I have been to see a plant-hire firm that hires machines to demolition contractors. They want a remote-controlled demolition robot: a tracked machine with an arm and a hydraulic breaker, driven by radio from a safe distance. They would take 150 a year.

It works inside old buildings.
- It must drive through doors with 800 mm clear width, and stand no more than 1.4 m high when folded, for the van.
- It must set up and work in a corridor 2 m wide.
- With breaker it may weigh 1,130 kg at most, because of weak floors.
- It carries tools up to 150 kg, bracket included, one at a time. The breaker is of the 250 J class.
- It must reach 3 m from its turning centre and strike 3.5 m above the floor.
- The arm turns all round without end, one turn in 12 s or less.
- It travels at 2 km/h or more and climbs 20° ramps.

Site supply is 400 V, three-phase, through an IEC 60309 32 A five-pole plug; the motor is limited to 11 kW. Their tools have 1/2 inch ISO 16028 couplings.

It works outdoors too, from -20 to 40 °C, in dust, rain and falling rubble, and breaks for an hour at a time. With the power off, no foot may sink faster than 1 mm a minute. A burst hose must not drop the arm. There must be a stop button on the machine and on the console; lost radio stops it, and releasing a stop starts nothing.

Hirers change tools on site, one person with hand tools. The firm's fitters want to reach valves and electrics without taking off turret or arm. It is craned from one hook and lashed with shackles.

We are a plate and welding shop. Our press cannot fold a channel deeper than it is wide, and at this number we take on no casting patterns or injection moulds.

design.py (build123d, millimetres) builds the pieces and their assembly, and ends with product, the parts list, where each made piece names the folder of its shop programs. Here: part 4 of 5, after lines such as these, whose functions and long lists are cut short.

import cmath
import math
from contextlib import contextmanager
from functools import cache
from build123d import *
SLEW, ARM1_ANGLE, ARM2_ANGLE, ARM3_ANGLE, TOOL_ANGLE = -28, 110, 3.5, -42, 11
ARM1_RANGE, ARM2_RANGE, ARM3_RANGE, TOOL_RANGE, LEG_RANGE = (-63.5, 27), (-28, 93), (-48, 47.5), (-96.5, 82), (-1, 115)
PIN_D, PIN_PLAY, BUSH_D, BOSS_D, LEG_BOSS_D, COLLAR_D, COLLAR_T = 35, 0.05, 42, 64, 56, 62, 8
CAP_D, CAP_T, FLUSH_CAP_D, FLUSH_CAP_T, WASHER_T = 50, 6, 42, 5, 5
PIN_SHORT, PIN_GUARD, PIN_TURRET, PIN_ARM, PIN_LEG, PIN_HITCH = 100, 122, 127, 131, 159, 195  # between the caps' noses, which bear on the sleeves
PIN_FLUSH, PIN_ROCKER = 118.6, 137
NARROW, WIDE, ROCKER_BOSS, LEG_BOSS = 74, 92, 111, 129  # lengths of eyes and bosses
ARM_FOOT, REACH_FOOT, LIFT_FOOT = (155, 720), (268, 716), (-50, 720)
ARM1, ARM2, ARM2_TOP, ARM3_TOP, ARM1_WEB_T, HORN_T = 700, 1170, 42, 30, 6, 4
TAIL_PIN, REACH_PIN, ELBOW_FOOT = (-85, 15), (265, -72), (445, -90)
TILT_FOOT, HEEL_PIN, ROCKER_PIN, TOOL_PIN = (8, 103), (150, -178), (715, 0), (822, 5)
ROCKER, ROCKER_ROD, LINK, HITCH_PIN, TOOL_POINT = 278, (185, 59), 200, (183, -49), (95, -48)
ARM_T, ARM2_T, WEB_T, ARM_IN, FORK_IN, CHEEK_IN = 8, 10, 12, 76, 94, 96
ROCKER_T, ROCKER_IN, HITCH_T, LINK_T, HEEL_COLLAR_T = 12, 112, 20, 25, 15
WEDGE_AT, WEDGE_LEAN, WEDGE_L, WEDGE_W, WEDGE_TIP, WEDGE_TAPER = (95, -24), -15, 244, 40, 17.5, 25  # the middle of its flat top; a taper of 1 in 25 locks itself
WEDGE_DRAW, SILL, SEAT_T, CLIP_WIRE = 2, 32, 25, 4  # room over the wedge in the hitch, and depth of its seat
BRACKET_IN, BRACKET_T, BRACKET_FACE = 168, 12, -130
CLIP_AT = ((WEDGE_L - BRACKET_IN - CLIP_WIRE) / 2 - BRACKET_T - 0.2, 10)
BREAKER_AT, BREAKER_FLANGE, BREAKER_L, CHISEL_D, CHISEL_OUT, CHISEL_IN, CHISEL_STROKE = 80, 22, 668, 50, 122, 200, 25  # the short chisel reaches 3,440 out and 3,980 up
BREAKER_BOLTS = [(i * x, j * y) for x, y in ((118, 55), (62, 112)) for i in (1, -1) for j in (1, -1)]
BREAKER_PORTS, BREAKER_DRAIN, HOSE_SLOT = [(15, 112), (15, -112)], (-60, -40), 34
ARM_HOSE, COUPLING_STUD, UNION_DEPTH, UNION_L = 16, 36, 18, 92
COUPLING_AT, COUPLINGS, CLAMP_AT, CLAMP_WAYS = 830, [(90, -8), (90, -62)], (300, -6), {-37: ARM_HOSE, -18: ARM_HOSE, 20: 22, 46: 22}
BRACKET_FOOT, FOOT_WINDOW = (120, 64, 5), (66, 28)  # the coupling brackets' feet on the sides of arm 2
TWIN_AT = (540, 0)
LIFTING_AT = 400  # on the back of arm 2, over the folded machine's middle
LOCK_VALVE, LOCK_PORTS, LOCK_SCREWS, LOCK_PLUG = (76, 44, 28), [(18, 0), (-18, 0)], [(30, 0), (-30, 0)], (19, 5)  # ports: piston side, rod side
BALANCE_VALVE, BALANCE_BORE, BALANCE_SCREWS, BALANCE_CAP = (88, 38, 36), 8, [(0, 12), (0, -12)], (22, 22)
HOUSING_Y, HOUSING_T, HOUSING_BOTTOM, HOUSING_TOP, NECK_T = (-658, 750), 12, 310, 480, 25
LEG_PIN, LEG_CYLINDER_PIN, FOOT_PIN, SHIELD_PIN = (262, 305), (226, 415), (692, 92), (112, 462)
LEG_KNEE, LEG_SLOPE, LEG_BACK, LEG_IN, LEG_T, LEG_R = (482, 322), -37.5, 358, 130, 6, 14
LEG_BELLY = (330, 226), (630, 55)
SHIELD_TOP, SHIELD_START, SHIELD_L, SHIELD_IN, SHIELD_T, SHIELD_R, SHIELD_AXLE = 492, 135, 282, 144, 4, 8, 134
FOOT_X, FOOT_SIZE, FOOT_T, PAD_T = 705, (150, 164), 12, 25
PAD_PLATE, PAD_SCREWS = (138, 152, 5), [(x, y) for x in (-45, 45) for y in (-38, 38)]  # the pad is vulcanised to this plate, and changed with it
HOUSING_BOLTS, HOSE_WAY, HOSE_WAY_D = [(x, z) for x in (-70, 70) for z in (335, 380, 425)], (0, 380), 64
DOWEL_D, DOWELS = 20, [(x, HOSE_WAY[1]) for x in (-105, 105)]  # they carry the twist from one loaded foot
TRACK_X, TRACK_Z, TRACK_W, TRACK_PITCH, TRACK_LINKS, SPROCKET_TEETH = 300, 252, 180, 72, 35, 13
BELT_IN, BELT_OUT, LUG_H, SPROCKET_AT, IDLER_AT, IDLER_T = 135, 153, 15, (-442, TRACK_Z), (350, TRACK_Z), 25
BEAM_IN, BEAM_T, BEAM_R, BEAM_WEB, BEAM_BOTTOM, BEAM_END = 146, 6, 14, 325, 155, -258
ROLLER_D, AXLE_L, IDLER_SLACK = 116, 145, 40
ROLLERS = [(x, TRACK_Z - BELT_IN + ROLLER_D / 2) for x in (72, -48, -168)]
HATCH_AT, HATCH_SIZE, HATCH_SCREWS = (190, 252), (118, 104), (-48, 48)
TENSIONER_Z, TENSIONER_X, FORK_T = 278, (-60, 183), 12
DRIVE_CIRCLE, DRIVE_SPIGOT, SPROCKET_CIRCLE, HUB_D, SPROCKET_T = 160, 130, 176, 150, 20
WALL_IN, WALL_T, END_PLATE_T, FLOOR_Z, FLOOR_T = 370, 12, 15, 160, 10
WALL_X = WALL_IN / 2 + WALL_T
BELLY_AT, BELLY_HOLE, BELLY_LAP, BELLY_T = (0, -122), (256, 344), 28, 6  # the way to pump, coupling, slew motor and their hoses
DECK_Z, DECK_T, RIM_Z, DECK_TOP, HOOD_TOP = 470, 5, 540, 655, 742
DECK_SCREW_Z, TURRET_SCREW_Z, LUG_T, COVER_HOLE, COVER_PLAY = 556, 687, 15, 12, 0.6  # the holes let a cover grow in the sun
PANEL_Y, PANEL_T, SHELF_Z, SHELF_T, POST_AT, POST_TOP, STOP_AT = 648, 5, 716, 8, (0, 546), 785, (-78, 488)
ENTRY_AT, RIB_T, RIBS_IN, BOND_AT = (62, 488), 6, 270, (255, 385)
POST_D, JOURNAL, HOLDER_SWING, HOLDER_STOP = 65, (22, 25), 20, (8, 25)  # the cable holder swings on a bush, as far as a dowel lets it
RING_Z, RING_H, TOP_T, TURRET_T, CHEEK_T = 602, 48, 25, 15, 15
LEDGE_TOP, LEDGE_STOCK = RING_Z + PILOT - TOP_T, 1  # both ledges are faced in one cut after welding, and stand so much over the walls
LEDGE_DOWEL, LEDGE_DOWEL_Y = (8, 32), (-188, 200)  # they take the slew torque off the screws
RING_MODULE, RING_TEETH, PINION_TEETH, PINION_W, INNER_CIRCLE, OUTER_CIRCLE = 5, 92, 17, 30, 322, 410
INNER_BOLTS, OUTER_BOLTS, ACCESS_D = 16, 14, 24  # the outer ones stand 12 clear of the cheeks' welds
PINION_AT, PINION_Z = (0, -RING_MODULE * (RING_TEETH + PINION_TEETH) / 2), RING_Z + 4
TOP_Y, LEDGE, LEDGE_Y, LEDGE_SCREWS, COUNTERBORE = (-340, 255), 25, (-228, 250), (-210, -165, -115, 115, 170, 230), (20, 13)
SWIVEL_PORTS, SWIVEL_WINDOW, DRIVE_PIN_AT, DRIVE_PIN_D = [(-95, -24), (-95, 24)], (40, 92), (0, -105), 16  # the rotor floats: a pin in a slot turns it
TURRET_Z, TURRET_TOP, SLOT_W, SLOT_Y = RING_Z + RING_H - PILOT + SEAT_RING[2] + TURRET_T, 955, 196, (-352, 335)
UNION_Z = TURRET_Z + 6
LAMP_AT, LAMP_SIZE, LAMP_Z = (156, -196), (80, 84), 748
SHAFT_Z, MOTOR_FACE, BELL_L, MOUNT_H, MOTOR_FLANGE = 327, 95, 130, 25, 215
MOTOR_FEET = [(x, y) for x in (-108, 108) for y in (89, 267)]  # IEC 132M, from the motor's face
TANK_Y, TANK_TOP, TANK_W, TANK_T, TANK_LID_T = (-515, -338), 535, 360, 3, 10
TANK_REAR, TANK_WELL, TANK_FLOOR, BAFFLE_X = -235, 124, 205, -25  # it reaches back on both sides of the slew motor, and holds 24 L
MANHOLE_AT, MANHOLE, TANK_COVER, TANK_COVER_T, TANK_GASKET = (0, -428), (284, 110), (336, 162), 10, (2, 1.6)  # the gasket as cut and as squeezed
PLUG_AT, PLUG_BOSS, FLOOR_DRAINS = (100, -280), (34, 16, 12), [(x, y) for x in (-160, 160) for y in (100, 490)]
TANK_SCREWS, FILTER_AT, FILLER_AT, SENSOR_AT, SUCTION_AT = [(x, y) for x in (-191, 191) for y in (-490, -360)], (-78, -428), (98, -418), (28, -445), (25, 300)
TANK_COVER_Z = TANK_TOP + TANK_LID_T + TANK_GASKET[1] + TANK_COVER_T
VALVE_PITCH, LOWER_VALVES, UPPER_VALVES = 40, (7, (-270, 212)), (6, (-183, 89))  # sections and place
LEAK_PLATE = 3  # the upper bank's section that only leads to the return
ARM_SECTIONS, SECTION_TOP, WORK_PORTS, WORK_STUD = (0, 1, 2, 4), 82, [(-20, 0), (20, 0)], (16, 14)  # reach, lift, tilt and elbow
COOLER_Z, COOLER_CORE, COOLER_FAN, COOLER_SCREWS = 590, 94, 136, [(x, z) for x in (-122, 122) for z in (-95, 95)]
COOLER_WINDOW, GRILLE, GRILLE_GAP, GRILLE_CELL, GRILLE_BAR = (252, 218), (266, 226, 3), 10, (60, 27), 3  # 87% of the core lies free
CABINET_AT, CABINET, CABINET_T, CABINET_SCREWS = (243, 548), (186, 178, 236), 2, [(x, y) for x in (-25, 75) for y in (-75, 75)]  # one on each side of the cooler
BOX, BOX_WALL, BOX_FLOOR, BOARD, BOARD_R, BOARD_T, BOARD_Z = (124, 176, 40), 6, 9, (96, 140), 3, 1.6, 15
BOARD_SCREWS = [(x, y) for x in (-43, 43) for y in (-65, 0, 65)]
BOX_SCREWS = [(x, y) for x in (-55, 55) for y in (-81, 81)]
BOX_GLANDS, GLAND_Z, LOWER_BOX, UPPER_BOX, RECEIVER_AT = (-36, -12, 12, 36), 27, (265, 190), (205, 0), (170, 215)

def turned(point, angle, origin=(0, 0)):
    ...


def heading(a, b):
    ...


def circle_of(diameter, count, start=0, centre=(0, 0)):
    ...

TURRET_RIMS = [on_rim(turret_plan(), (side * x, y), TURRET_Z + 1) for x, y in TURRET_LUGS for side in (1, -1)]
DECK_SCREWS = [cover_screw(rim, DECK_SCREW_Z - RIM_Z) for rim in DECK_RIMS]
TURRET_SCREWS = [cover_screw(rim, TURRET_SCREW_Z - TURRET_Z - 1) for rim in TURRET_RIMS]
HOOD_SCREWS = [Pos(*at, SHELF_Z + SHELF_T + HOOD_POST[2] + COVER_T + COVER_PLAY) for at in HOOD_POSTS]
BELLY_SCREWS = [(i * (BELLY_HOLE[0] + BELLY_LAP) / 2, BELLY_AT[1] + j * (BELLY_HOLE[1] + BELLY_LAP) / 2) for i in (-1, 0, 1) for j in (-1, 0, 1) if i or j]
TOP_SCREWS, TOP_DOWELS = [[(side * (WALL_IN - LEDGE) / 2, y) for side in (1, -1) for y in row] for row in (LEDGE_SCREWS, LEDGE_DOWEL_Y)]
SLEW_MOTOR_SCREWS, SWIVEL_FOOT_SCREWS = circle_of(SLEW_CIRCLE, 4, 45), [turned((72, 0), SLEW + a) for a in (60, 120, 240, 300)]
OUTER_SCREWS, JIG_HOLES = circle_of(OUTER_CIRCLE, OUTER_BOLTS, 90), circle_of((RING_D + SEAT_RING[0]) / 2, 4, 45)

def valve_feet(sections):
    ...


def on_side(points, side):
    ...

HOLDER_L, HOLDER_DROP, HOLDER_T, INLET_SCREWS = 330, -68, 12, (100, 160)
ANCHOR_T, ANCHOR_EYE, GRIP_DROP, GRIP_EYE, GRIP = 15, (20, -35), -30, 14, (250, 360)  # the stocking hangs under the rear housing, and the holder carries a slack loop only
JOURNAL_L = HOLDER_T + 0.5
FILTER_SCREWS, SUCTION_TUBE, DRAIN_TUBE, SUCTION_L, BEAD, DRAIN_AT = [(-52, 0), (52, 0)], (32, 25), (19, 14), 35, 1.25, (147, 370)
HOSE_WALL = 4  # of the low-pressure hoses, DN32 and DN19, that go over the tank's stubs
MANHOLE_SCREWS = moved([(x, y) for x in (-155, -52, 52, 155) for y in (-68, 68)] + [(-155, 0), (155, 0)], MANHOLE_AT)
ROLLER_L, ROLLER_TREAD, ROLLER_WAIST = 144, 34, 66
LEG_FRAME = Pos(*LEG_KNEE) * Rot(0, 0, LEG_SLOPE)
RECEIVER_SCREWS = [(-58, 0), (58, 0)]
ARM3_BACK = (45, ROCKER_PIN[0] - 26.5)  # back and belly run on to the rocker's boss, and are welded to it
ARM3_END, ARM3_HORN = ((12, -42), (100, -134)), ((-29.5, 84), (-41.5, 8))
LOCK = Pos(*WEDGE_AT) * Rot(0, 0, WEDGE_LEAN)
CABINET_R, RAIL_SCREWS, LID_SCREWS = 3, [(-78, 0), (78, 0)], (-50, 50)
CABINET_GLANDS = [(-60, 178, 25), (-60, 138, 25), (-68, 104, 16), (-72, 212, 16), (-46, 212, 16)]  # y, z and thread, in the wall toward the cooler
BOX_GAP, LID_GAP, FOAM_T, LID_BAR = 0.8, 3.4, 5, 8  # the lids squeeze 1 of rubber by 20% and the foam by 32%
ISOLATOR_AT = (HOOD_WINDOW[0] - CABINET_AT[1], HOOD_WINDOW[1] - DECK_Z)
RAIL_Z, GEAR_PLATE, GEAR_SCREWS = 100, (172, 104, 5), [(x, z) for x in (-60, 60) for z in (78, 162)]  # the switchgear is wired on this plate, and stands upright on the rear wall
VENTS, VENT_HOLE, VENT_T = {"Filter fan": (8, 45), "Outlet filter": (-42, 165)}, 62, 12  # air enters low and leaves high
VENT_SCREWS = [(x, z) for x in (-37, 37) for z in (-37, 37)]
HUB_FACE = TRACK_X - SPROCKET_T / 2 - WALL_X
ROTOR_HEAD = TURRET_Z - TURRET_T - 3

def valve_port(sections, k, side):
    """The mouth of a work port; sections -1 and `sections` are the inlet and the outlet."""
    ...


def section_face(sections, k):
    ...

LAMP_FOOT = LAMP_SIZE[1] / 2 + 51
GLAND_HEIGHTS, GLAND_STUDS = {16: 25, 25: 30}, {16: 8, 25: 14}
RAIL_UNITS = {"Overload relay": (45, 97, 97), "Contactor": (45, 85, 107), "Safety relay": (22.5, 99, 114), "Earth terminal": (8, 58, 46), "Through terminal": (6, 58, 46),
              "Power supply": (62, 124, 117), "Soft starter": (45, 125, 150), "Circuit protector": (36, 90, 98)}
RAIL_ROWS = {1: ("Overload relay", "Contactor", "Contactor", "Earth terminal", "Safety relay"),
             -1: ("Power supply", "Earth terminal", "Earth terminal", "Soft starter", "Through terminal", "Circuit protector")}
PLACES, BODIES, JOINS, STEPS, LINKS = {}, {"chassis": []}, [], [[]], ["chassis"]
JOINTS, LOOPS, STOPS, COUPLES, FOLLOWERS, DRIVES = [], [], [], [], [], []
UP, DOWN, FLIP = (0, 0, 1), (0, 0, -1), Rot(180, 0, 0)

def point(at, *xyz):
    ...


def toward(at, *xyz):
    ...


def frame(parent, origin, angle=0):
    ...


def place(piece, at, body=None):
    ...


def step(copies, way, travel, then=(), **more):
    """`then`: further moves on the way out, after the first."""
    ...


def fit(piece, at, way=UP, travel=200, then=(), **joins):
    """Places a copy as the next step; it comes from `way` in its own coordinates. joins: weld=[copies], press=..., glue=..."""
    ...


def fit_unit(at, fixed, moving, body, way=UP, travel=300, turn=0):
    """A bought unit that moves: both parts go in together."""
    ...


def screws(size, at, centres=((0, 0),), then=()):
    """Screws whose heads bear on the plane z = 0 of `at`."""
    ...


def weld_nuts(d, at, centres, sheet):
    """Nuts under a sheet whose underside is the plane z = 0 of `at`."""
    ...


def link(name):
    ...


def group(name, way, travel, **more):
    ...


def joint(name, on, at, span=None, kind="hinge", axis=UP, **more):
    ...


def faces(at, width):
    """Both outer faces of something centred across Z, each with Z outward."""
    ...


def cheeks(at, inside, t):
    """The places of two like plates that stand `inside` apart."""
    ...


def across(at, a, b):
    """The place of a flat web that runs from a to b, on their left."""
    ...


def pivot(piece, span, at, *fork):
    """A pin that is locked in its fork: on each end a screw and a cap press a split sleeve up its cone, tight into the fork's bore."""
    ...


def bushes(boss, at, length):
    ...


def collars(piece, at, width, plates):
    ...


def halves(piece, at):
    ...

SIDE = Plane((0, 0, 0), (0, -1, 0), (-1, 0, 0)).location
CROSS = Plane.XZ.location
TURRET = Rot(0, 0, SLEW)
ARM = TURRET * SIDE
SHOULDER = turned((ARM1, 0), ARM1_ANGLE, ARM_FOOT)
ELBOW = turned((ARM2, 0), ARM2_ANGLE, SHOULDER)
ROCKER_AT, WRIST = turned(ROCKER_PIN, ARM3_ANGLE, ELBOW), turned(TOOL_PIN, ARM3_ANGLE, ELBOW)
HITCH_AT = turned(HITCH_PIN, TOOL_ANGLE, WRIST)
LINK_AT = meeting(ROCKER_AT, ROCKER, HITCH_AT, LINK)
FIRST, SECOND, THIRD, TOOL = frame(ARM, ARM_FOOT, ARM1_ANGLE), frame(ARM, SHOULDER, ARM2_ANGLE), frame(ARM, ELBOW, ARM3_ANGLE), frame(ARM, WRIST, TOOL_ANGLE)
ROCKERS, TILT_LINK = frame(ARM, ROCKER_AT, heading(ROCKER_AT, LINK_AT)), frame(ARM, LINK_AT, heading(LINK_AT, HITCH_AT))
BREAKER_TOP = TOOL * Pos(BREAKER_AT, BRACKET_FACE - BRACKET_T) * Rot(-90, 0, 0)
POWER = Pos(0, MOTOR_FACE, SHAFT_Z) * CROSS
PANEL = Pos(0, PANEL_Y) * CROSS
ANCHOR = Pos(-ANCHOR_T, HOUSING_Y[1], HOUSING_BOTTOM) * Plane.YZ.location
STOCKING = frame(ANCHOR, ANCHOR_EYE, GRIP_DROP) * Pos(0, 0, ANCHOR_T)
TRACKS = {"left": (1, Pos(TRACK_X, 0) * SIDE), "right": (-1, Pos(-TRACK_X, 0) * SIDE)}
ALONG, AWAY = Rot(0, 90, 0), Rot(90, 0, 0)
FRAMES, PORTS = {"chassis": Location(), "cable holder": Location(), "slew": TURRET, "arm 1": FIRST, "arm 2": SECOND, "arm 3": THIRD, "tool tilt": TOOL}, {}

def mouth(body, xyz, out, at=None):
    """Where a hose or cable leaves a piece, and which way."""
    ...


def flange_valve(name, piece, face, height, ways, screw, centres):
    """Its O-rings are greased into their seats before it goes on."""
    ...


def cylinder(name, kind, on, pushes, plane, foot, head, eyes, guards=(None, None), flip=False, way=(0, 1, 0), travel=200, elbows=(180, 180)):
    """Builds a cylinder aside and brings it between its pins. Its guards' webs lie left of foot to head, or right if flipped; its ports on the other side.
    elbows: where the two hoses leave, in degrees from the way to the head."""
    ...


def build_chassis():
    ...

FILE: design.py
def build_track(name, side, track):
    outward = Pos(side * WALL_X, -SPROCKET_AT[0], TRACK_Z) * Plane((0, 0, 0), (0, 1, 0), (side, 0, 0)).location
    wheel = frame(track, IDLER_AT)

    def on_face(at, width):
        return faces(frame(track, at), width)[::-side]

    with group(f"{name} idler unit", (0, -1, 0), 520):
        ram = track * Pos(TENSIONER_X[1], TENSIONER_Z) * ALONG
        base = fit("Idler fork base", ram)
        for at in cheeks(wheel, FORK_IN, FORK_T):
            fit("Idler fork plate", at, (1, 0, 0), 20, weld=[base])
        fit("Track tensioner", track * Pos(TENSIONER_X[0], TENSIONER_Z) * ALONG, DOWN, 20)
        screws("ISO4017 M16x35", ram * Pos(0, 0, FORK_T))
        with group(f"{name} idler wheel", (0, -1, 0), 200), link(f"{name} idler"):
            idler = fit("Idler", wheel * Pos(0, 0, -IDLER_T / 2))
            bushes(fit("Idler hub", wheel * Pos(0, 0, -WIDE / 2), weld=[idler]), wheel, WIDE)
        fit("Idler axle", wheel * Pos(0, 0, -AXLE_L / 2))
    screws("ISO4017 M16x35", track * Pos(TENSIONER_X[0] - FORK_T, TENSIONER_Z) * Rot(0, -90, 0))
    joint(f"{name} idler", "chassis", wheel, axis=DOWN)
    for k, centre in enumerate(ROLLERS, 1):
        at = frame(track, centre)
        with group(f"{name} roller unit {k}", DOWN, 120):
            with link(f"{name} roller {k}"):
                bushes(fit("Track roller", at * Pos(0, 0, -ROLLER_L / 2)), at, ROLLER_L)
            fit("Roller axle", at * Pos(0, 0, -BEAM_IN / 2))
        outer, inner = on_face(centre, BEAM_IN + 2 * BEAM_T)
        step([place("Lock nut M12", inner)], DOWN, 100)
        screws("ISO4017 M12x180", outer)
        joint(f"{name} roller {k}", "chassis", at, axis=DOWN)
    hatch = on_face(HATCH_AT, BEAM_IN + 2 * BEAM_T)[0]
    fit("Beam hatch", hatch)
    screws("ISO7380 M6x10", hatch * Pos(0, 0, 4), [(x, 0) for x in HATCH_SCREWS])
    drive = fit_unit(outward, "Track motor", "Track hub", f"{name} track")
    screws("ISO4017 M12x30", outward * FLIP * Pos(0, 0, WALL_T), circle_of(DRIVE_CIRCLE, 6), [(-side * 50, 0, 0), (0, -100, 0), (0, 0, 600)])
    with link(f"{name} track"):
        sprocket = fit("Sprocket", outward * Pos(0, 0, HUB_FACE))
        screws("ISO4762 M10x35", outward * Pos(0, 0, HUB_FACE + SPROCKET_T), circle_of(SPROCKET_CIRCLE, 8))
    belt = place("Rubber track", frame(track, SPROCKET_AT))
    STEPS[-1].append({"put": [belt], "in_place": "wound"})
    joint(f"{name} track", "chassis", frame(track, SPROCKET_AT), axis=DOWN)
    COUPLES.append({"follows": f"{name} idler", "drive": f"{name} track", "between": [sprocket, idler], "belt": belt})
    DRIVES.append({"joint": f"{name} track", "by": drive, "rated": 700, "peak": 800, "speed": 270, "brake": True})


def build_leg(name, at):
    with group(f"{name} leg weldment", toward(at, 1, -0.5, 0), 200), link(f"{name} leg"):
        leg = halves("leg", at * LEG_FRAME)
        fit("Leg belly", across(at, *LEG_BELLY), DOWN, 40, weld=leg)
        sole = at * Pos(FOOT_X, PAD_T) * Rot(-90, 0, 0)
        fit("Foot plate", sole, DOWN, 20, weld=leg)
        for face, way, half in zip(cheeks(frame(at, LEG_PIN), LEG_IN + 2 * LEG_T, COLLAR_T), (DOWN, UP), leg):
            fit("Leg doubler", face, way, 20, weld=[half])
        collars("Pin collar", frame(at, FOOT_PIN), LEG_IN + 2 * LEG_T, leg)
        with group(f"{name} pad", toward(sole, *DOWN), 20):
            insert = fit("Pad plate", sole * Pos(0, 0, -PAD_PLATE[2]))
            fit("Foot pad", sole * Pos(0, 0, -PAD_T), DOWN, 20, overmould=[insert])
        screws("ISO4762 M10x16", sole * FLIP * Pos(0, 0, PAD_PLATE[2]), PAD_SCREWS)
    cylinder(name, "Leg", "chassis", f"{name} leg", at, LEG_CYLINDER_PIN, FOOT_PIN, ("Wide", "Wide"), flip=True, way=(1, 0, 0))
    STEPS[-1][-4:] = STEPS[-1][-2:] + STEPS[-1][-4:-2]
    pivot("Flush pin", PIN_FLUSH, frame(at, LEG_CYLINDER_PIN), "Inner housing plate", "Outer housing plate")
    with link(f"{name} leg"):
        pivot("Leg pin", PIN_LEG, frame(at, LEG_PIN), "Leg doubler")
        pivot("Leg pin", PIN_LEG, frame(at, FOOT_PIN), "Pin collar")
    with link(f"{name} shield"):
        shield = fit("Leg shield", at, (0, 1, 0), 250)
    for face in faces(frame(at, SHIELD_PIN), SHIELD_AXLE):
        fit("Shoulder screw, thread lock", face, travel=30)
    joint(f"{name} leg", "chassis", frame(at, LEG_PIN), LEG_RANGE)
    joint(f"{name} shield", "chassis", frame(at, SHIELD_PIN), (-5, 98))
    FOLLOWERS.append({"joint": f"{name} shield", "between": [shield, leg[0]], "toward": -1})


def build_outriggers(end, y):
    front = y < 0
    at = Pos(0, y) * Rot(0, 0, 0 if front else 180) * CROSS
    sides = dict(zip(("left", "right") if front else ("right", "left"), (at, at * Rot(0, 180, 0))))
    back, face = cheeks(at, FORK_IN, HOUSING_T)
    with group(f"{end} outriggers", toward(at, *UP), 100):
        plates = [fit("Inner housing plate", back)]
        neck = fit("Housing neck", back * Pos(0, 0, -NECK_T), DOWN, 20, weld=plates)
        webs = [fit("Housing web", across(at, (-1, z), (1, z)), (0, -1, 0), 20, weld=plates) for z in (HOUSING_BOTTOM, HOUSING_TOP - HOUSING_T)]
        if not front:
            fit("Cable anchor", ANCHOR, (0, -1, 0), 20, weld=webs[:1])
        plates.append(fit("Outer housing plate", face, weld=webs))
        fit("Housing doubler", face * Pos(0, 0, HOUSING_T), weld=plates[1:])
        bosses = [fit("Leg boss", frame(side, LEG_PIN) * Pos(0, 0, -LEG_BOSS / 2), weld=plates) for side in sides.values()]
        for side in sides.values():
            fit("Shield axle", frame(side, SHIELD_PIN) * Pos(0, 0, -SHIELD_AXLE / 2), weld=plates)
        for centre in DOWELS:
            fit("Dowel", back * Pos(*centre, -40), DOWN, 30, press=[neck])
        for boss, (name, side) in zip(bosses, sides.items()):
            bushes(boss, frame(side, LEG_PIN), LEG_BOSS)
            build_leg(f"{end} {name}", side)
    screws("ISO4017 M16x35", back * Pos(0, 0, -NECK_T - END_PLATE_T) * Rot(0, 180, 0), HOUSING_BOLTS, [(0, -y / 4, 0), (0, 0, 500)])


def build_power_unit():
    feet = Pos(0, MOTOR_FACE, FLOOR_Z + FLOOR_T)
    step([place("Motor mount", feet * Pos(*c)) for c in MOTOR_FEET], UP, 20)
    with group("power unit", UP, 35, then=[(0, -105, 0), (0, 0, 600)]):
        motor = fit_unit(POWER, "Motor stator", "Motor rotor", "pump drive")
        with link("pump drive"):
            fit("Jaw coupling", POWER)
        fit("Bell housing", POWER)
        screws("ISO4762 M12x35", POWER * Pos(0, 0, 16), circle_of(MOTOR_FLANGE, 4, 45))
        fit_unit(POWER * Pos(0, 0, BELL_L), "Pump", "Pump shaft", "pump drive")
        screws("ISO4762 M12x35", POWER * Pos(0, 0, BELL_L + 15), circle_of(146, 2))
    for x, y in MOTOR_FEET:
        fit("Lock nut M10", feet * Pos(x, y, MOUNT_H + 16), UP, 15, [(math.copysign(38, x), 0, 0), (0, 0, 600)])
    joint("pump drive", "chassis", POWER)
    DRIVES.append({"joint": "pump drive", "by": motor, "rated": 72, "peak": 180, "speed": 8760})
    lid, cover, sump = Pos(0, 0, TANK_TOP + TANK_LID_T), Pos(0, 0, TANK_COVER_Z), Pos(*PLUG_AT, TANK_FLOOR) * FLIP
    with group("tank", UP, 420):
        shell = fit("Tank shell", SIDE)
        back = fit("Tank back", Location(), (0, 1, 0), 20, weld=[shell])
        fit("Tank baffle", Pos(BAFFLE_X, 0) * SIDE, weld=[shell, back])
        sides = [fit("Tank side", at, way, 20, weld=[shell, back]) for at, way in zip(cheeks(SIDE, TANK_W - 2 * TANK_T, TANK_T), (DOWN, UP))]
        for piece, (x, z), y in (("Suction stub", SUCTION_AT, TANK_Y[1]), ("Drain stub", DRAIN_AT, TANK_REAR)):
            fit(piece, Pos(x, y, z) * Rot(-90, 0, 0), weld=[back])
        fit("Plug boss", sump, travel=20, weld=[shell])
        fit("Tank lid", Pos(0, 0, TANK_TOP), weld=[shell, back, *sides])
        fit("Drain plug", sump * Pos(0, 0, PLUG_BOSS[2]), travel=15)
        fit("Tank gasket", lid)
        fit("Tank cover", cover * Pos(0, 0, -TANK_COVER_T))
        screws("ISO4762 M6x20", cover, MANHOLE_SCREWS)
        fit("Return filter", cover * Pos(*FILTER_AT))
        screws("ISO4762 M8x20", cover * Pos(*FILTER_AT, 10), FILTER_SCREWS)
        fit("Filler breather", cover * Pos(*FILLER_AT))
        fit("Oil sensor", cover * Pos(*SENSOR_AT))
    screws("ISO4762 M6x20", lid, TANK_SCREWS)
    fit("Oil cooler", PANEL * Pos(0, COOLER_Z, PANEL_T), UP, 120, [(115, 0, 9), (0, -61, 0), (0, 0, 400)])
    behind = PANEL * Pos(0, COOLER_Z) * FLIP
    step([place("Grille spacer", behind * Pos(*centre)) for centre in COOLER_SCREWS], toward(behind, *UP), 20)
    fit("Cooler grille", behind * Pos(0, 0, GRILLE_GAP), (0, -1, 0), 260)
    screws("ISO7380 M8x30", behind * Pos(0, 0, GRILLE_GAP + GRILLE[2]), COOLER_SCREWS)
    belly = Pos(0, 0, FLOOR_Z - BELLY_T)
    fit("Belly hatch", belly, DOWN, 60)
    screws("ISO7380 M8x16", belly * Rot(0, 180, 0), BELLY_SCREWS)


def valve_bank(piece, sections, at, screw):
    fit(piece, at)
    screws(screw, at * Pos(0, 0, 10), valve_feet(sections))


def control_box(name, at):
    with group(name, UP, 200):
        fit("Control box", at)
        step([place("Board spacer", at * Pos(*c, BOX_FLOOR)) for c in BOARD_SCREWS], UP, 50)
        fit("Valve driver board", at * Pos(0, 0, BOARD_Z))
        screws("ISO4762 M3x12", at * Pos(0, 0, BOARD_Z + BOARD_T), BOARD_SCREWS)
        step([place("Cable gland M16", at * Pos(x, BOX[1] / 2, GLAND_Z) * Rot(-90, 0, 0)) for x in BOX_GLANDS], toward(at, 0, 1, 0), 12)
    fit("Control box gasket", at * Pos(0, 0, BOX[2]))
    fit("Control box lid", at * Pos(0, 0, BOX[2] + BOX_GAP))
    screws("ISO4762 M6x55", at * Pos(0, 0, BOX[2] + BOX_GAP + 4), BOX_SCREWS)


CABINETS = {side: Pos(side * CABINET_AT[0], CABINET_AT[1], DECK_Z) for side in (1, -1)}
HOLDER = Pos(*POST_AT, POST_TOP) * Plane.YZ.location
INLET = HOLDER * Pos(HOLDER_L, 0) * Rot(0, 0, HOLDER_DROP) * Rot(-90, 0, 0) * Pos(0, 0, HOLDER_T)


def cable_gland(size, at, wall):
    fit(f"Cable gland M{size}", at, travel=16)
    fit(f"Gland nut M{size}", at * FLIP * Pos(0, 0, wall), travel=14)

def build_cabinet(name, side):
    at, (w, d, h) = CABINETS[side], CABINET
    inward = Rot(0, -90 * side, 0)
    fore, aft = [at * Rot(0, 0, turn) * CROSS * Pos(0, 0, d / 2) for turn in (0, 180)]
    vents = {piece: fore * Pos(side * x, z) for piece, (x, z) in VENTS.items()}
    with group(f"{name.lower()} shell", UP, 20, then=[(side * 10, 0, 0), (0, 0, 300)]):
        shell = fit(name, at)
        front = fit("Cabinet front", at * Plane.YZ.offset(side * w / 2 - CABINET_T * (side > 0)).location, (0, 0, side), weld=[shell])
        ends = [fit("Cabinet vent end", fore * Pos(0, 0, -CABINET_T / 2) * Rot(0, 90 - 90 * side, 0) * Pos(0, 0, -CABINET_T / 2), (0, 0, side), weld=[shell, front]),
                fit("Cabinet end", aft * Pos(0, 0, -CABINET_T), weld=[shell, front])]
        for face, end in zip((fore, aft), ends):
            fit("Lid bar", face * Pos(0, h - 14), weld=[end])
        for vent in vents.values():
            weld_nuts(4, vent * Pos(0, 0, -CABINET_T), VENT_SCREWS, ends[0])
        if side > 0:
            fit("Earth stud", fore * Pos(-62, 70), weld=ends[:1])
        fit("Earth stud", at * Pos(side * (w / 2 - CABINET_T), -60, 165) * inward, travel=20, weld=[front])
        for y, z, size in CABINET_GLANDS:
            cable_gland(size, at * Pos(-side * w / 2, y, z) * inward, CABINET_T)
    screws("ISO7380 M8x16", at * Pos(0, 0, CABINET_T), on_side(CABINET_SCREWS, side), [(0, 0, h + 60)])
    with group(f"{name.lower()} switchgear", UP, h):
        wall = at * CROSS * Pos(0, 0, CABINET_T - d / 2)
        row, x = wall * Pos(0, RAIL_Z, GEAR_PLATE[2]), 85
        fit("Switchgear plate", wall)
        rail = fit("DIN rail", row)
        screws("ISO4762 M4x5", row * Pos(0, 0, 1), RAIL_SCREWS)
        for unit in RAIL_ROWS[side]:
            fit(unit, row * Pos(side * (x - RAIL_UNITS[unit][0] / 2), 0), travel=20, snap=[rail])
            x -= RAIL_UNITS[unit][0] + 1
    screws("ISO7380 M6x10", aft, GEAR_SCREWS)
    for piece, vent in vents.items():
        fit(piece, vent, travel=32, then=[(0, 0, 10), (0, -8, 0), (0, 0, 300)])
        screws("ISO4762 M4x20", vent * Pos(0, 0, VENT_T), VENT_SCREWS, [(0, 0, 300)])
    hole = at * Pos(side * w / 2, *ISOLATOR_AT) * Rot(0, 90 * side, 0)
    if side > 0:
        fit("Isolator", hole, DOWN, 15)
        joint("isolator", "chassis", hole, (0, 90), holds_by=fit_unit(hole, "Isolator collar", "Isolator knob", "isolator"))
    else:
        fit("Vent plug", hole, travel=15)
        fit("Bulkhead nut", hole * FLIP * Pos(0, 0, CABINET_T), travel=12)
    with group(f"{name.lower()} lid", UP, 100):
        lid = fit("Cabinet lid", at * Pos(0, 0, h))
        fit("Earth stud", at * Pos(0, -45, h + LID_GAP) * FLIP, travel=40, weld=[lid])
        fit("Cabinet gasket", at * Pos(0, 0, h + LID_GAP - FOAM_T), DOWN, 40, glue=[lid])
    for face in (fore, aft):
        screws("ISO4762 M4x8", face * Pos(0, h - 14, LID_BAR + CABINET_T), [(x, 0) for x in LID_SCREWS])


def build_electrics():
    build_cabinet("Cabinet", 1)
    build_cabinet("Right cabinet", -1)
    cable_gland(25, Pos(*ENTRY_AT, SHELF_Z + SHELF_T), SHELF_T)
    control_box("lower control box", Pos(*LOWER_BOX, DECK_Z))
    valve_bank("Lower valve bank", LOWER_VALVES[0], Pos(*LOWER_VALVES[1], DECK_Z), "ISO4762 M8x25")
    fit("Stop contacts", Pos(*STOP_AT, SHELF_Z) * FLIP, (0, 1, 0), 100)
    fit("Stop button", Pos(*STOP_AT, SHELF_Z + SHELF_T))


def build_slew():
    under, top, ring = Pos(0, 0, LEDGE_TOP), Pos(0, 0, LEDGE_TOP + TOP_T), Pos(0, 0, RING_Z)
    mesh = 90 + 180 / PINION_TEETH - (SLEW + 90) % (360 / RING_TEETH) * RING_TEETH / PINION_TEETH
    for centre in TOP_DOWELS:
        fit("Ledge dowel", under * Pos(*centre, -LEDGE_DOWEL[1] / 2), travel=20, press=["Ledge-1" if centre[0] > 0 else "Ledge-2"])
    with group("slew drive", UP, 300):
        fit("Ring plate", under)
        motor = fit_unit(under * Pos(*PINION_AT), "Slew motor", "Slew motor shaft", "slew pinion", DOWN, turn=mesh)
        screws("ISO4762 M10x35", under * Pos(*PINION_AT, -16) * FLIP, SLEW_MOTOR_SCREWS)
        with link("slew pinion"):
            seat = Pos(*PINION_AT, PINION_Z) * Rot(0, 0, mesh)
            pinion = fit("Slew pinion", seat)
            fit("End washer", seat * Pos(0, 0, PINION_W))
            screws("ISO4017 M12x25", seat * Pos(0, 0, PINION_W + WASHER_T))
        fit_unit(under, "Swivel housing", "Swivel rotor", "slew", turn=SLEW)
        screws("ISO4017 M10x30", top * Pos(0, 0, 12), SWIVEL_FOOT_SCREWS)
    screws("ISO4762 M12x35", top * Pos(0, 0, -COUNTERBORE[1]), TOP_SCREWS)
    gear_ring = fit_unit(ring, "Slew inner ring", "Slew gear ring", "slew", turn=SLEW)[1]
    screws("ISO4762 M12x50", ring * Pos(0, 0, RING_H - 17), circle_of(INNER_CIRCLE, INNER_BOLTS))
    joint("slew", "chassis", ring * Pos(0, 0, RING_H / 2))
    joint("slew pinion", "chassis", under * Pos(*PINION_AT))
    COUPLES.append({"follows": "slew pinion", "drive": "slew", "ratio": -RING_TEETH / PINION_TEETH, "between": [pinion, gear_ring]})
    DRIVES.append({"joint": "slew", "by": motor, "rated": 2000, "peak": 2300, "speed": 36, "brake": True})  # the spring brake holds 2,700 N m at the ring


def cover_fixing(at):
    fit("Cover collar", at, travel=10)
    screws("ISO7380 M8x20", at * Pos(0, 0, 2))


def build_cable_holder():
    top = Pos(*POST_AT, POST_TOP)
    dowel = fit("Stop dowel", top * Pos(0, -HOLDER_STOP[1], -13), travel=20, press=["Cable post-1"])
    with group("cable holder", UP, 40), link("cable holder"):
        holder = fit("Cable holder", HOLDER, (0, 1, 0))
        fit("Holder bush", top * Pos(0, 0, 0.5), travel=15, press=[holder])
        fit("Mains plug", INLET)
        screws("ISO4762 M8x20", INLET * FLIP * Pos(0, 0, HOLDER_T), [(x, 0) for x in INLET_SCREWS])
    fit("End washer", top * Pos(0, 0, JOURNAL_L))
    screws("ISO4017 M12x25", top * Pos(0, 0, JOURNAL_L + WASHER_T))
    fit("Cable grip", STOCKING, travel=30)
    screws("ISO4017 M12x30", STOCKING * Pos(0, 0, GRIP_EYE))
    joint("cable holder", "chassis", top, (-HOLDER_SWING, HOLDER_SWING), holds_by="load")  # the trailing cable swings it
    STOPS.extend({"joint": "cable holder", "at": end, "between": [holder, dowel]} for end in JOINTS[-1]["range"])


def build_nose_cover():
    fit("Nose cover", Location())
    for at in DECK_SCREWS[:4]:
        cover_fixing(at)


def build_hood():
    """Each half slides in under the turret from its side, so it comes off the finished machine by three screws."""
    fit("Rear hood", Location(), (1, 0, 0), 420)
    fit("Right rear hood", Location(), (-1, 0, 0), 420)
    for at in DECK_SCREWS[4:] + HOOD_SCREWS:
        cover_fixing(at)


def build_turret():
    deck = TURRET * Pos(0, 0, TURRET_Z)
    lamps = [TURRET * Pos(side * LAMP_AT[0], LAMP_AT[1], LAMP_Z) for side in (1, -1)]
    with group("turret frame", UP, 100):
        base = fit("Turret plate", deck * Pos(0, 0, -TURRET_T))
        fit("Seat ring", deck * Pos(0, 0, -TURRET_T) * FLIP, travel=20, weld=[base])
        for at in cheeks(ARM, CHEEK_IN, CHEEK_T):
            fit("Turret cheek", at, (0, 1, 0), weld=[base])
        for rim in TURRET_RIMS:
            fit("Turret lug", TURRET * rim * AWAY * Pos(0, 0, -LUG_T / 2), (0, 1, 0), weld=[base])
        for lamp in lamps:
            fit("Lamp post", lamp * Pos(0, LAMP_FOOT, TURRET_Z - LAMP_Z), weld=[base])
    screws("ISO10642 M12x45", deck, OUTER_SCREWS)
    build_arm()
    for port in SWIVEL_PORTS:
        fit("Hose union", TURRET * Pos(*port, UNION_Z) * Rot(0, 0, 30), travel=20)
    valve_bank("Upper valve bank", UPPER_VALVES[0], deck * Pos(*UPPER_VALVES[1]), "ISO4762 M8x20")
    for k in ARM_SECTIONS:
        face = deck * Pos(*UPPER_VALVES[1]) * section_face(UPPER_VALVES[0], k)
        flange_valve(f"counterbalance valve {k}", "Counterbalance valve", face, BALANCE_VALVE[2], WORK_PORTS, "ISO4762 M6x40", BALANCE_SCREWS)
    control_box("upper control box", deck * Pos(*UPPER_BOX))
    fit("Radio receiver", deck * Pos(*RECEIVER_AT))
    screws("ISO4762 M6x16", deck * Pos(*RECEIVER_AT, 5), RECEIVER_SCREWS)
    for lamp in lamps:
        fit("Work lamp", lamp)
        screws("ISO4762 M8x16", lamp * Pos(0, LAMP_FOOT, 6))


def build_turret_covers():
    for piece, side in (("Turret cover", 1), ("Right turret cover", -1)):
        fit(piece, TURRET, UP, 130, [[450 * v for v in toward(TURRET, side, 0, 0)]])
    fit("Turret hatch", TURRET, (-1, 1.4, 0), 25, [(0, 0, 300)])
    for at in TURRET_SCREWS:
        cover_fixing(TURRET * at)


def build_arm():
    with group("first arm weldment", toward(FIRST, 1, 0, 0), 150), link("arm 1"):
        left, right = cheeks(FIRST, ARM_IN, ARM_T)
        sides = [fit("First arm side", left)]
        webs = [fit("First arm web", across(FIRST, (ARM1, -BOSS_D / 2), (0, -BOSS_D / 2)), (0, -1, 0), 20, weld=sides), fit("First arm back", FIRST, weld=sides)]
        sides.append(fit("First arm side", right, weld=webs))
        pivots = [FIRST, FIRST * Pos(ARM1, 0)]
        for boss, at in zip([fit("Arm boss", at * Pos(0, 0, -WIDE / 2), weld=sides + webs) for at in pivots], pivots):
            bushes(boss, at, WIDE)
        for face, turn in zip(faces(frame(FIRST, CLAMP_AT), WIDE), (0, 180)):
            fit("Hose clamp", face * Rot(0, 0, turn))
            screws("ISO4762 M8x30", face * Pos(0, 0, 22))
    pivot("Turret pin", PIN_TURRET, FIRST, "Turret cheek")
    joint("arm 1", "slew", FIRST, ARM1_RANGE)
    cylinder("reach", "Reach", "slew", "arm 2", ARM, REACH_FOOT, turned(REACH_PIN, ARM2_ANGLE, SHOULDER), ("Wide", "Narrow"), (None, "Mast guard"), True, (1, 0, 0), 100, (-50, -145))
    pivot("Turret pin", PIN_TURRET, frame(ARM, REACH_FOOT), "Turret cheek")
    cylinder("lift", "Lift", "slew", "arm 2", ARM, LIFT_FOOT, turned(TAIL_PIN, ARM2_ANGLE, SHOULDER), ("Narrow", "Lift"), ("Lift guard", None), False, (1, 0, 0), 100, (15, 192))
    pivot("Turret pin", PIN_TURRET, frame(ARM, LIFT_FOOT), "Turret cheek")


TWIN = SECOND * Pos(*TWIN_AT, FORK_IN / 2 + ARM2_T)
COUPLING_FACES = [SECOND * Pos(COUPLING_AT + ARM_T, y, side * z) * ALONG for side, (z, y) in ((-1, COUPLINGS[0]), (1, COUPLINGS[0]), (1, COUPLINGS[1]))]


def build_second_arm():
    with group("second arm weldment", toward(SECOND, 0, 1, 0), 200):
        left, right = cheeks(SECOND, FORK_IN, ARM2_T)
        sides = [fit("Second arm side", left)]
        webs = [fit("Second arm back", SECOND, weld=sides)]
        webs.append(fit("Second arm belly", SECOND, weld=sides + webs))
        sides.append(fit("Second arm side", right, weld=webs))
        for centre in (TAIL_PIN, (0, 0), REACH_PIN, (ARM2, 0)):
            collars("Pin collar", frame(SECOND, centre), FORK_IN + 2 * ARM2_T, sides)
        for at, side in zip((Pos(COUPLING_AT, 0) * ALONG, Pos(COUPLING_AT + ARM_T, 0) * Rot(0, -90, 0)), sides):
            fit("Coupling bracket", SECOND * at, (1, 0, 0), 20, weld=[side])
        for face, side in zip(faces(SECOND * Pos(COUPLING_AT + ARM_T + BRACKET_FOOT[0] / 2, 0), FORK_IN + 2 * ARM2_T), reversed(sides)):
            fit("Bracket foot", face, travel=20, weld=[side])
        fit("Coupling roof", across(SECOND, (740, ARM2_TOP), (1100, ARM2_TOP)), weld=webs[:1])
        fit("Lifting ring", SECOND * Pos(LIFTING_AT, ARM2_TOP) * Rot(-90, 0, 0), travel=40, weld=webs[:1])
        fit("Twin clamp", TWIN)
        screws("ISO4762 M8x20", TWIN * Pos(0, 0, 10))
        for face in COUPLING_FACES:
            fit("Coupling socket", face, travel=COUPLING_STUD + 2)
            fit("Bulkhead nut", face * FLIP * Pos(0, 0, ARM_T), travel=COUPLING_STUD)
            fit("Hose union", face * FLIP * Pos(0, 0, COUPLING_STUD - UNION_DEPTH), travel=20)
    for centre in ((0, 0), TAIL_PIN, REACH_PIN):
        pivot("Arm pin", PIN_ARM, frame(SECOND, centre), "Pin collar")
    joint("arm 2", "arm 1", SECOND, ARM2_RANGE)


def build_third_arm():
    with group("third arm weldment", toward(SECOND, 1, 0, 0), 200):
        left, right = cheeks(THIRD, ARM_IN, ARM_T)
        sides = [fit("Third arm side", left)]
        webs = [fit("Third arm back", across(THIRD, *[(x, ARM3_TOP - WEB_T) for x in ARM3_BACK]), (0, -1, 0), 20, weld=sides), fit("Third arm belly", THIRD, weld=sides),
                *[fit(piece, across(THIRD, *ends), (0, -1, 0), 20, weld=sides) for piece, ends in (("Third arm end", ARM3_END), ("Horn plate", ARM3_HORN))]]
        sides.append(fit("Third arm side", right, weld=webs))
        collars("Heel collar", frame(THIRD, HEEL_PIN), WIDE, sides)
        pivots = [("Arm boss", THIRD, WIDE), ("Rocker boss", frame(THIRD, ROCKER_PIN), ROCKER_BOSS), ("Arm boss", TOOL, WIDE)]
        for boss, (_, at, length) in zip([fit(piece, at * Pos(0, 0, -length / 2), weld=sides + webs[:2] * (piece == "Rocker boss")) for piece, at, length in pivots], pivots):
            bushes(boss, at, length)
    with link("arm 2"):
        pivot("Arm pin", PIN_ARM, THIRD, "Pin collar")
    joint("arm 3", "arm 2", THIRD, ARM3_RANGE)
    cylinder("elbow", "Arm", "arm 2", "arm 3", ARM, turned(ELBOW_FOOT, ARM2_ANGLE, SHOULDER), turned(HEEL_PIN, ARM3_ANGLE, ELBOW), ("Wide", "Narrow"), ("Elbow barrel guard", "Elbow rod guard"), True)
    with link("arm 2"):
        pivot("Guard pin", PIN_GUARD, frame(SECOND, ELBOW_FOOT), "Second arm side")
    pivot("Arm pin", PIN_ARM, frame(THIRD, HEEL_PIN), "Heel collar")
    cylinder("tilt", "Arm", "arm 3", "rocker", ARM, turned(TILT_FOOT, ARM3_ANGLE, ELBOW), turned(ROCKER_ROD, heading(ROCKER_AT, LINK_AT), ROCKER_AT), ("Narrow", "Wide"), ("Tilt barrel guard", "Tilt rod guard"), elbows=(0, 180))
    pivot("Short pin", PIN_SHORT, frame(THIRD, TILT_FOOT), "Third arm side")


def build_tool():
    with link("tool tilt"):
        with group("hitch", toward(THIRD, 1, 0, 0), 150):
            left, right = cheeks(TOOL, FORK_IN, HITCH_T)
            sides = [fit("Hitch plate", left)]
            seat = fit("Wedge seat", TOOL * LOCK * Pos(SEAT_T / 2, 0) * Rot(0, -90, 0), (1, 0, 0), 30, weld=sides)
            sides.append(fit("Hitch plate", right, weld=[seat]))
            for centre in ((0, 0), HITCH_PIN):
                collars("Hitch stub", frame(TOOL, centre), FORK_IN + 2 * HITCH_T, sides)
        pivot("Hitch pin", PIN_HITCH, TOOL, "Hitch stub")
        with group("tilt link weldment", toward(TILT_LINK, -1, 0, 0), 100), link("tilt link"):
            web = fit("Tilt link", TILT_LINK * Pos(0, 0, -LINK_T / 2))
            pivots = [("Rocker boss", TILT_LINK, ROCKER_BOSS), ("Arm boss", TILT_LINK * Pos(LINK, 0), WIDE)]
            for boss, (_, at, length) in zip([fit(piece, at * Pos(0, 0, -length / 2), weld=[web]) for piece, at, length in pivots], pivots):
                bushes(boss, at, length)
        pivot("Hitch pin", PIN_HITCH, frame(TOOL, HITCH_PIN), "Hitch stub")
    with link("rocker"):
        for at, way in zip(cheeks(ROCKERS, ROCKER_IN, ROCKER_T), (DOWN, UP)):
            fit("Rocker", at, way, 60)
        for centre in ((0, 0), ROCKER_ROD, (ROCKER, 0)):
            pivot("Rocker pin", PIN_ROCKER, frame(ROCKERS, centre), "Rocker")
    joint("tool tilt", "arm 3", TOOL, TOOL_RANGE)
    joint("rocker", "arm 3", ROCKERS)
    joint("tilt link", "rocker", TILT_LINK)
    LOOPS.append({"between": ["tilt link", "tool tilt"], "at": point(ARM, *HITCH_AT), "axis": toward(ARM, *UP)})
    with link("tool tilt"):
        off_hook, away = [toward(TOOL, *turned((1, 0), angle), 0) for angle in (144, 205)]  # swung off the front stub, it lifts off the rear one
        with group("breaker with bracket", off_hook, 30.5, then=[[300 * v for v in away]], turn={"at": point(TOOL), "axis": toward(TOOL, *UP), "angle": -25}):
            base = fit("Bracket plate", BREAKER_TOP)
            for at in cheeks(TOOL, BRACKET_IN, BRACKET_T):
                fit("Bracket cheek", at, (0, 1, 0), weld=[base])
            breaker = step([place("Breaker", BREAKER_TOP), place("Chisel", BREAKER_TOP * Pos(0, 0, -BREAKER_L), "chisel")], toward(BREAKER_TOP, *DOWN), 30)
            screws("ISO4017 M12x50", BREAKER_TOP * Pos(0, 0, BRACKET_T), BREAKER_BOLTS)
            for centre in BREAKER_BOLTS:
                seat = BREAKER_TOP * FLIP * Pos(*centre, BREAKER_FLANGE)
                fit("Lock nut M12", seat, UP, 18, [[200 * v for v in toward(seat, *centre)]])
        wedge = fit("Lock wedge", TOOL * LOCK * Plane((0, 0, -WEDGE_L / 2), UP, (0, -1, 0)).location, (1, 0, 0), WEDGE_L)
        fit("Wedge clip", TOOL * LOCK * Pos(CLIP_AT[1], 0, CLIP_AT[0] - WEDGE_L / 2), (0, 1, 0), 55, snap=[wedge])
    joint("chisel", "tool tilt", BREAKER_TOP * Pos(0, 0, -BREAKER_L), (0, CHISEL_STROKE), "slide", holds_by="load")  # the work pushes it in, and the breaker's piston strikes it out
    STOPS.extend({"joint": "chisel", "at": end, "between": breaker} for end in (0, CHISEL_STROKE))


build_chassis()
for track_name, (track_side, track_at) in TRACKS.items():
    build_track(track_name, track_side, track_at)
for housing, housing_y in zip(("front", "rear"), HOUSING_Y):
    build_outriggers(housing, housing_y)
build_power_unit()
build_electrics()
build_slew()
build_nose_cover()
build_cable_holder()
with link("slew"):
    build_turret()
with link("arm 2"):
    build_second_arm()
with link("arm 3"):
    build_third_arm()
build_tool()
with link("slew"):
    build_turret_covers()
build_hood()


# ---------------------------------------------------------------- hoses and cables
CABLES = []
LEFT, RIGHT, FORE, AFT = (1, 0, 0), (-1, 0, 0), (0, -1, 0), (0, 1, 0)


def lay(d, *way, finish="black rubber"):
    """From one mouth to another. Points between them lie in the frame of the body that was named last."""
    through = []
    for item in way:
        body = item if isinstance(item, str) else item[0] if isinstance(item, list) else body
        if not isinstance(item, str):
            through.append(list(item) if isinstance(item, list) else [body, point(FRAMES[body], *item)])
    through[-1][2] = [-v for v in through[-1][2]]
    for before, here, after in zip(through, through[1:], through[2:]):
        if len(here) == 2:
            a, b = Vector(here[1]) - Vector(before[1]), Vector(after[1]) - Vector(here[1])
            here.append([round(v, 4) for v in (a / a.length**2 + b / b.length**2).normalized()])
    CABLES.append({"d": d, "finish": finish, "through": through})


def lower_valve(section, side):
    return mouth("chassis", valve_port(LOWER_VALVES[0], section, side), UP, Pos(*LOWER_VALVES[1], DECK_Z))


def lower_valve_end(side, way):
    return mouth("chassis", (side * 20, way[1] * (LOWER_VALVES[0] * VALVE_PITCH / 2 + 39), 50), way, Pos(*LOWER_VALVES[1], DECK_Z))


def upper_valve(section, side):
    return mouth("slew", valve_port(UPPER_VALVES[0], section, side), UP, TURRET * Pos(*UPPER_VALVES[1], TURRET_Z + BALANCE_VALVE[2] * (section in ARM_SECTIONS)))


def clamp(side, way):
    """Through a way of the clamp on arm 1; side 1 is the right."""
    return [mouth("arm 1", (CLAMP_AT[0] + x, CLAMP_AT[1] + list(CLAMP_WAYS)[way], side * (WIDE / 2 + 17)), (1, 0, 0)) for x in (-18, 18)]


def twin(way):
    return [mouth("arm 2", (x, list(CLAMP_WAYS)[way], 12), (1, 0, 0), TWIN) for x in (-18, 18)]


def coupling(k):
    return mouth("arm 2", (0, 0, UNION_DEPTH - COUPLING_STUD - UNION_L), DOWN, COUPLING_FACES[k]), mouth("arm 2", (0, 0, 185), UP, COUPLING_FACES[k])


def breaker_port(centre, depth):
    return mouth("tool tilt", (*centre, BRACKET_T + 4), DOWN, BREAKER_TOP), mouth("tool tilt", (*centre, -depth), UP, BREAKER_TOP)


def to_leg(name, lane):
    """Out of the chassis through the neck, along the housing and over the cylinder's eye to its lock valve; lane 0 is the nearer to the chassis."""
    end, side = 1 if "rear" in name else -1, 1 if "left" in name else -1
    y, x, z = HOUSING_Y[end > 0], side * (20 - 13 * lane), HOSE_WAY[1] + 6
    port = lane if side != end else 1 - lane
    return [mouth("chassis", (x, y - 58 * end, z), (0, end, 0)), (side * 80, y + end * (18 * lane - 4), z + 12), f"{name} barrel", (-68, -24, LOCK_PORTS[port][0]), PORTS[name][port]]


def cabinet_gland(side, k):
    return mouth("chassis", (-side * (CABINET[0] / 2 + GLAND_HEIGHTS[CABINET_GLANDS[k][2]]), *CABINET_GLANDS[k][:2]), (-side, 0, 0), CABINETS[side])


def cooler_port(x, z):
    return mouth("chassis", (x, PANEL_Y - PANEL_T - COOLER_CORE, z), FORE)


def swivel_port(x, y):
    return mouth("slew", (x, y, UNION_Z + UNION_L if (x, y) in SWIVEL_PORTS else ROTOR_HEAD), UP)

def box_gland(body, k):
    x, y, z = (*LOWER_BOX, DECK_Z) if body == "chassis" else (*UPPER_BOX, TURRET_Z)
    return mouth(body, (x + BOX_GLANDS[k], y + BOX[1] / 2 + GLAND_HEIGHTS[16], z + GLAND_Z), AFT)


# Tank, pump, lower valves, swivel, cooler and filter
PUMP_END = MOTOR_FACE - BELL_L - 170
lay(SUCTION_TUBE[0] + 2 * HOSE_WALL, mouth("chassis", (SUCTION_AT[0], TANK_Y[1] + SUCTION_L, SUCTION_AT[1]), AFT), mouth("chassis", (SUCTION_AT[0], PUMP_END, SUCTION_AT[1]), FORE))
lay(20, mouth("chassis", (-66, PUMP_END + 20, SHAFT_Z), RIGHT), (-140, -169, 366), (-185, -103, 498), (-244, -20, 519), lower_valve_end(1, FORE))
lay(20, lower_valve_end(-1, FORE), (-244, -46, 536), (-167, -48, 535), mouth("chassis", (-52, 0, 527), RIGHT))
lay(20, lower_valve(LOWER_VALVES[0], 1), (-155, 364, 640), (-86, 411, 591), cooler_port(-112, 500))
lay(20, cooler_port(112, 500), (109, 441, 500), (125, 210, 481), (134, -56, 474), (39, -91, 482), (-63, -144, 557), (-95, -164, 554),
    mouth("chassis", (FILTER_AT[0], FILTER_AT[1] + 40, TANK_COVER_Z + 14), AFT))
lay(20, mouth("chassis", (0, 52, 527), AFT), (-54, 180, 547), (-68, 348, 557), (-112, 414, 547), cooler_port(-118, 540))

# The pump's case drain, and the load signal from both valve banks to its regulator
lay(DRAIN_TUBE[0] + 2 * HOSE_WALL, mouth("chassis", (58, PUMP_END + 100, SHAFT_Z + 30), LEFT), (127, -140, 364), mouth("chassis", (DRAIN_AT[0], TANK_REAR + SUCTION_L, DRAIN_AT[1]), AFT))
lay(8, lower_valve(-1, 1), (-245, 19, 610), (-221, -67, 552), (-87, -62, 447), (-28, -133, 463), mouth("chassis", (0, PUMP_END + 70, SHAFT_Z + 92), UP))
lay(8, lower_valve(-1, -1), (-265, 27, 609), (-221, -35, 559), (-176, -35, 491), (-37, -98, 533), mouth("chassis", (0, -52, 527), FORE))
lay(8, swivel_port(-108, 0), (-107, 3, 762), (-130, -22, 830), upper_valve(-1, 1))

# Outriggers, slew motor and track motors
lay(10, lower_valve(0, 1), (-256, 56, 621), (-250, -45, 585), (-189, -136, 510), (-167, -171, 399), (-151, -188, 228), (-117, -287, 187), (-43, -441, 250), (-28, -491, 274), *to_leg("front right", 0))
lay(10, lower_valve(0, -1), (-286, 66, 617), (-263, -62, 580), (-190, -152, 510), (-160, -206, 402), (-127, -191, 230), (-93, -297, 185), (-19, -471, 269), (-14, -502, 288), *to_leg("front right", 1))
lay(10, lower_valve(1, 1), (-244, 101, 606), (-216, 32, 560), (-183, 0, 497), (-125, -91, 400), (-94, -166, 233), (-79, -290, 190), (0, -472, 273), (1, -513, 298), *to_leg("front left", 1))
lay(10, lower_valve(1, -1), (-251, 107, 629), (-212, 53, 566), (-189, 16, 496), (-94, -75, 401), (-82, -160, 246), (-46, -298, 185), (12, -443, 253), (15, -492, 276), *to_leg("front left", 0))
lay(12, lower_valve(2, 1), (-261, 131, 632), (-266, -39, 612), (-233, -147, 550), (-152, -153, 536), (-64, -158, 525), mouth("chassis", (-16, PINION_AT[1] + 62, 520), AFT))
lay(12, lower_valve(2, -1), (-299, 128, 630), (-288, -41, 604), (-243, -158, 535), (-142, -140, 528), (-34, -143, 530), mouth("chassis", (16, PINION_AT[1] + 62, 520), AFT))
lay(10, lower_valve(3, 1), (-240, 235, 611), (-197, 343, 565), (-154, 450, 451), (-107, 570, 432), *to_leg("rear right", 1))
lay(10, lower_valve(3, -1), (-245, 247, 611), (-219, 358, 537), (-130, 479, 452), (-118, 520, 432), (-33, 626, 382), *to_leg("rear right", 0))
lay(10, lower_valve(4, 1), (-206, 267, 621), (-134, 333, 568), (-118, 468, 445), (-68, 572, 440), *to_leg("rear left", 0))
lay(10, lower_valve(4, -1), (-245, 274, 624), (-165, 324, 584), (-133, 484, 465), (-86, 586, 440), *to_leg("rear left", 1))
lay(12, lower_valve(5, 1), (-199, 312, 635), (-84, 402, 557), (43, 387, 458), (161, 427, 393), mouth("chassis", (163, 422, 314), UP))
lay(12, lower_valve(5, -1), (-231, 317, 634), (-98, 395, 528), (60, 423, 475), (161, 463, 401), mouth("chassis", (163, 462, 314), UP))
lay(12, lower_valve(6, 1), (-200, 354, 612), (-154, 402, 528), (-166, 406, 417), mouth("chassis", (-163, 422, 314), UP))
lay(12, lower_valve(6, -1), (-237, 355, 639), (-185, 416, 548), (-176, 443, 418), mouth("chassis", (-163, 462, 314), UP))

# Swivel to the upper valves, and the two mast cylinders
lay(20, swivel_port(*SWIVEL_PORTS[0]), (-100, 20, 880), (-125, 118, 922), (-197, 205, 880), upper_valve(6, -1))
lay(20, swivel_port(*SWIVEL_PORTS[1]), (-111, 86, 863), (-138, 174, 862), upper_valve(6, 1))
lay(ARM_HOSE, upper_valve(0, 1), (-128, 38, 882), (-68, 146, 881), (47, 167, 872), (87, 42, 876), (59, -74, 866), PORTS["reach"][0])
lay(ARM_HOSE, upper_valve(0, -1), (-169, -37, 879), (-125, -114, 870), (-93, -163, 814), (-81, -217, 796), (-69, -286, 845), (-68, -280, 935), (-76, -211, 997), PORTS["reach"][1])
lay(ARM_HOSE, upper_valve(1, -1), (-196, 36, 899), (-132, 75, 934), "lift barrel", (188, -41, 47), PORTS["lift"][0])
lay(ARM_HOSE, upper_valve(1, 1), (-171, 86, 897), (-61, 195, 835), (49, 116, 756), (69, 56, 785), PORTS["lift"][1])

# Up arm 1 to the elbow and tilt cylinders
lay(ARM_HOSE, upper_valve(4, 1), (-135, 209, 896), (11, 255, 828), (101, 142, 783), (106, -29, 780), (93, -114, 858), *clamp(-1, 0), (592, -5, -75),
    "arm 2", (69, -72, -95), (313, -126, -127), (335, -108, -26), (367, -62, 11), PORTS["elbow"][0])
lay(ARM_HOSE, upper_valve(4, -1), (-144, 176, 895), (12, 222, 828), (86, 133, 789), (85, -19, 796), (78, -94, 866), *clamp(-1, 1), (600, 19, -76),
    "arm 2", (75, -44, -95), (292, -134, -89), (333, -135, -45), (428, -51, -7), "elbow barrel", (52, -58, 28), (281, -50, 23), PORTS["elbow"][1])
lay(ARM_HOSE, upper_valve(2, 1), (-199, 55, 874), (-261, -6, 874), (-258, -104, 786), (-115, -116, 831), *clamp(1, 0), (470, -15, 75), (641, 21, 90),
    "arm 2", (41, 22, 91), (250, 10, 70), *twin(0), (683, -62, 66), (799, -88, 58), (883, -193, 89),
    (956, -337, 28), "arm 3", (239, -228, -16), (185, -101, -11), (216, -24, -8), (210, 33, -10), PORTS["tilt"][0])
lay(ARM_HOSE, upper_valve(2, -1), (-217, 58, 850), (-283, -3, 869), (-295, -57, 797), (-258, -70, 766), (-128, -80, 826), *clamp(1, 1), (470, 6, 75), (645, 38, 90),
    "arm 2", (38, 42, 90), (250, 30, 70), *twin(1), (685, -46, 72), (791, -64, 66), (867, -195, 115),
    (946, -356, 40), "arm 3", (244, -201, 10), (176, -107, 10), (166, -33, 10), (204, 34, 10), (285, 85, 20), PORTS["tilt"][1])

# Feed, return and leak oil: to the couplings on arm 2, and on to the breaker
lay(22, upper_valve(5, -1), (-151, 238, 882), (18, 272, 865), (128, 169, 798), (121, 13, 812), (79, -55, 888), *clamp(-1, 2), (471, 76, -80), (621, 101, -95),
    "arm 2", (34, 61, -95), (234, 73, -92), (529, 7, -90), coupling(0)[0])
lay(22, upper_valve(5, 1), (-219, 153, 887), (-282, 40, 877), (-284, -39, 810), (-232, -92, 783), (-93, -93, 813), *clamp(1, 3), (471, 76, 80), (621, 101, 95),
    "arm 2", (34, 70, 95), (234, 73, 92), (528, 6, 94), coupling(1)[0])
lay(22, upper_valve(LEAK_PLATE, -1), (-238, 55, 889), (-280, -33, 884), (-284, -123, 771), (-144, -148, 731), (-74, -116, 811), *clamp(1, 2), (470, 41, 90), (621, 43, 117),
    "arm 2", (58, 39, 116), (300, 15, 105), (580, -51, 96), coupling(2)[0])
lay(22, coupling(0)[1], (1200, 22, -100), "arm 3", (155, 165, -100), (335, 240, -100), (655, 232, -120), "tool tilt", (100, 100, -152), (98, -30, -148), *breaker_port(BREAKER_PORTS[0], 50))
lay(22, coupling(1)[1], (1190, -50, 100), "arm 3", (275, -98, 115), (460, -215, 118), (627, -244, 122), "tool tilt", (-157, -22, 130), (26, -28, 125), *breaker_port(BREAKER_PORTS[1], 50), finish="dark grey rubber")
lay(14, coupling(2)[1], (1180, -95, 90), "arm 3", (270, -105, 92), (450, -240, 95), (610, -290, 85), (752, -232, 60), "tool tilt", (-54, -45, 41), *breaker_port(BREAKER_DRAIN, 0), finish="#c9c060 plastic")

# Mains: the site's cable through its stocking and a slack loop to the inlet, then two turns on the hood and down through the shelf to the left cabinet
lay(17, mouth("cable holder", (400, 0, 48), (1, 0, 0), INLET), "chassis", (0, 1058, 338), (0, 968, 284), (0, 944, 212), *[mouth("chassis", (x, 0, 0), (1, 0, 0), STOCKING) for x in GRIP],
    (50, 1180, 38), (210, 1262, 10), (590, 1476, 9), mouth("chassis", (900, 1720, 9), (-1, -0.6, 0)))
COIL = [((108 - 0.4 * k) * x - 12, 590 + 86 * y, HOOD_TOP + 12 + 1.5 * k) for k, (x, y) in enumerate((circle_of(2, 8, 180) * 3)[:17])]
lay(17, mouth("cable holder", (70, 0, 48), (-1, 0, 0), INLET), (-20, 875, 818), "chassis", (-110, 715, 780), *COIL, (-72, 532, 802), mouth("chassis", (4, ENTRY_AT[1] + 8, HOOD_TOP + 70), (1, -0.2, 0)),
    *[mouth("chassis", (*ENTRY_AT, SHELF_Z + SHELF_T + z), DOWN) for z in (GLAND_HEIGHTS[25], -GLAND_STUDS[25])], cabinet_gland(1, 0), finish="orange rubber")

# From cabinet to cabinet, and on to motor, lower board and fan
lay(17, cabinet_gland(1, 1), cabinet_gland(-1, 1))
lay(10, cabinet_gland(1, 2), cabinet_gland(-1, 2))
lay(17, cabinet_gland(-1, 0), (-44, 452, 620), (11, 430, 529), mouth("chassis", (20, MOTOR_FACE + 270, 488), AFT))
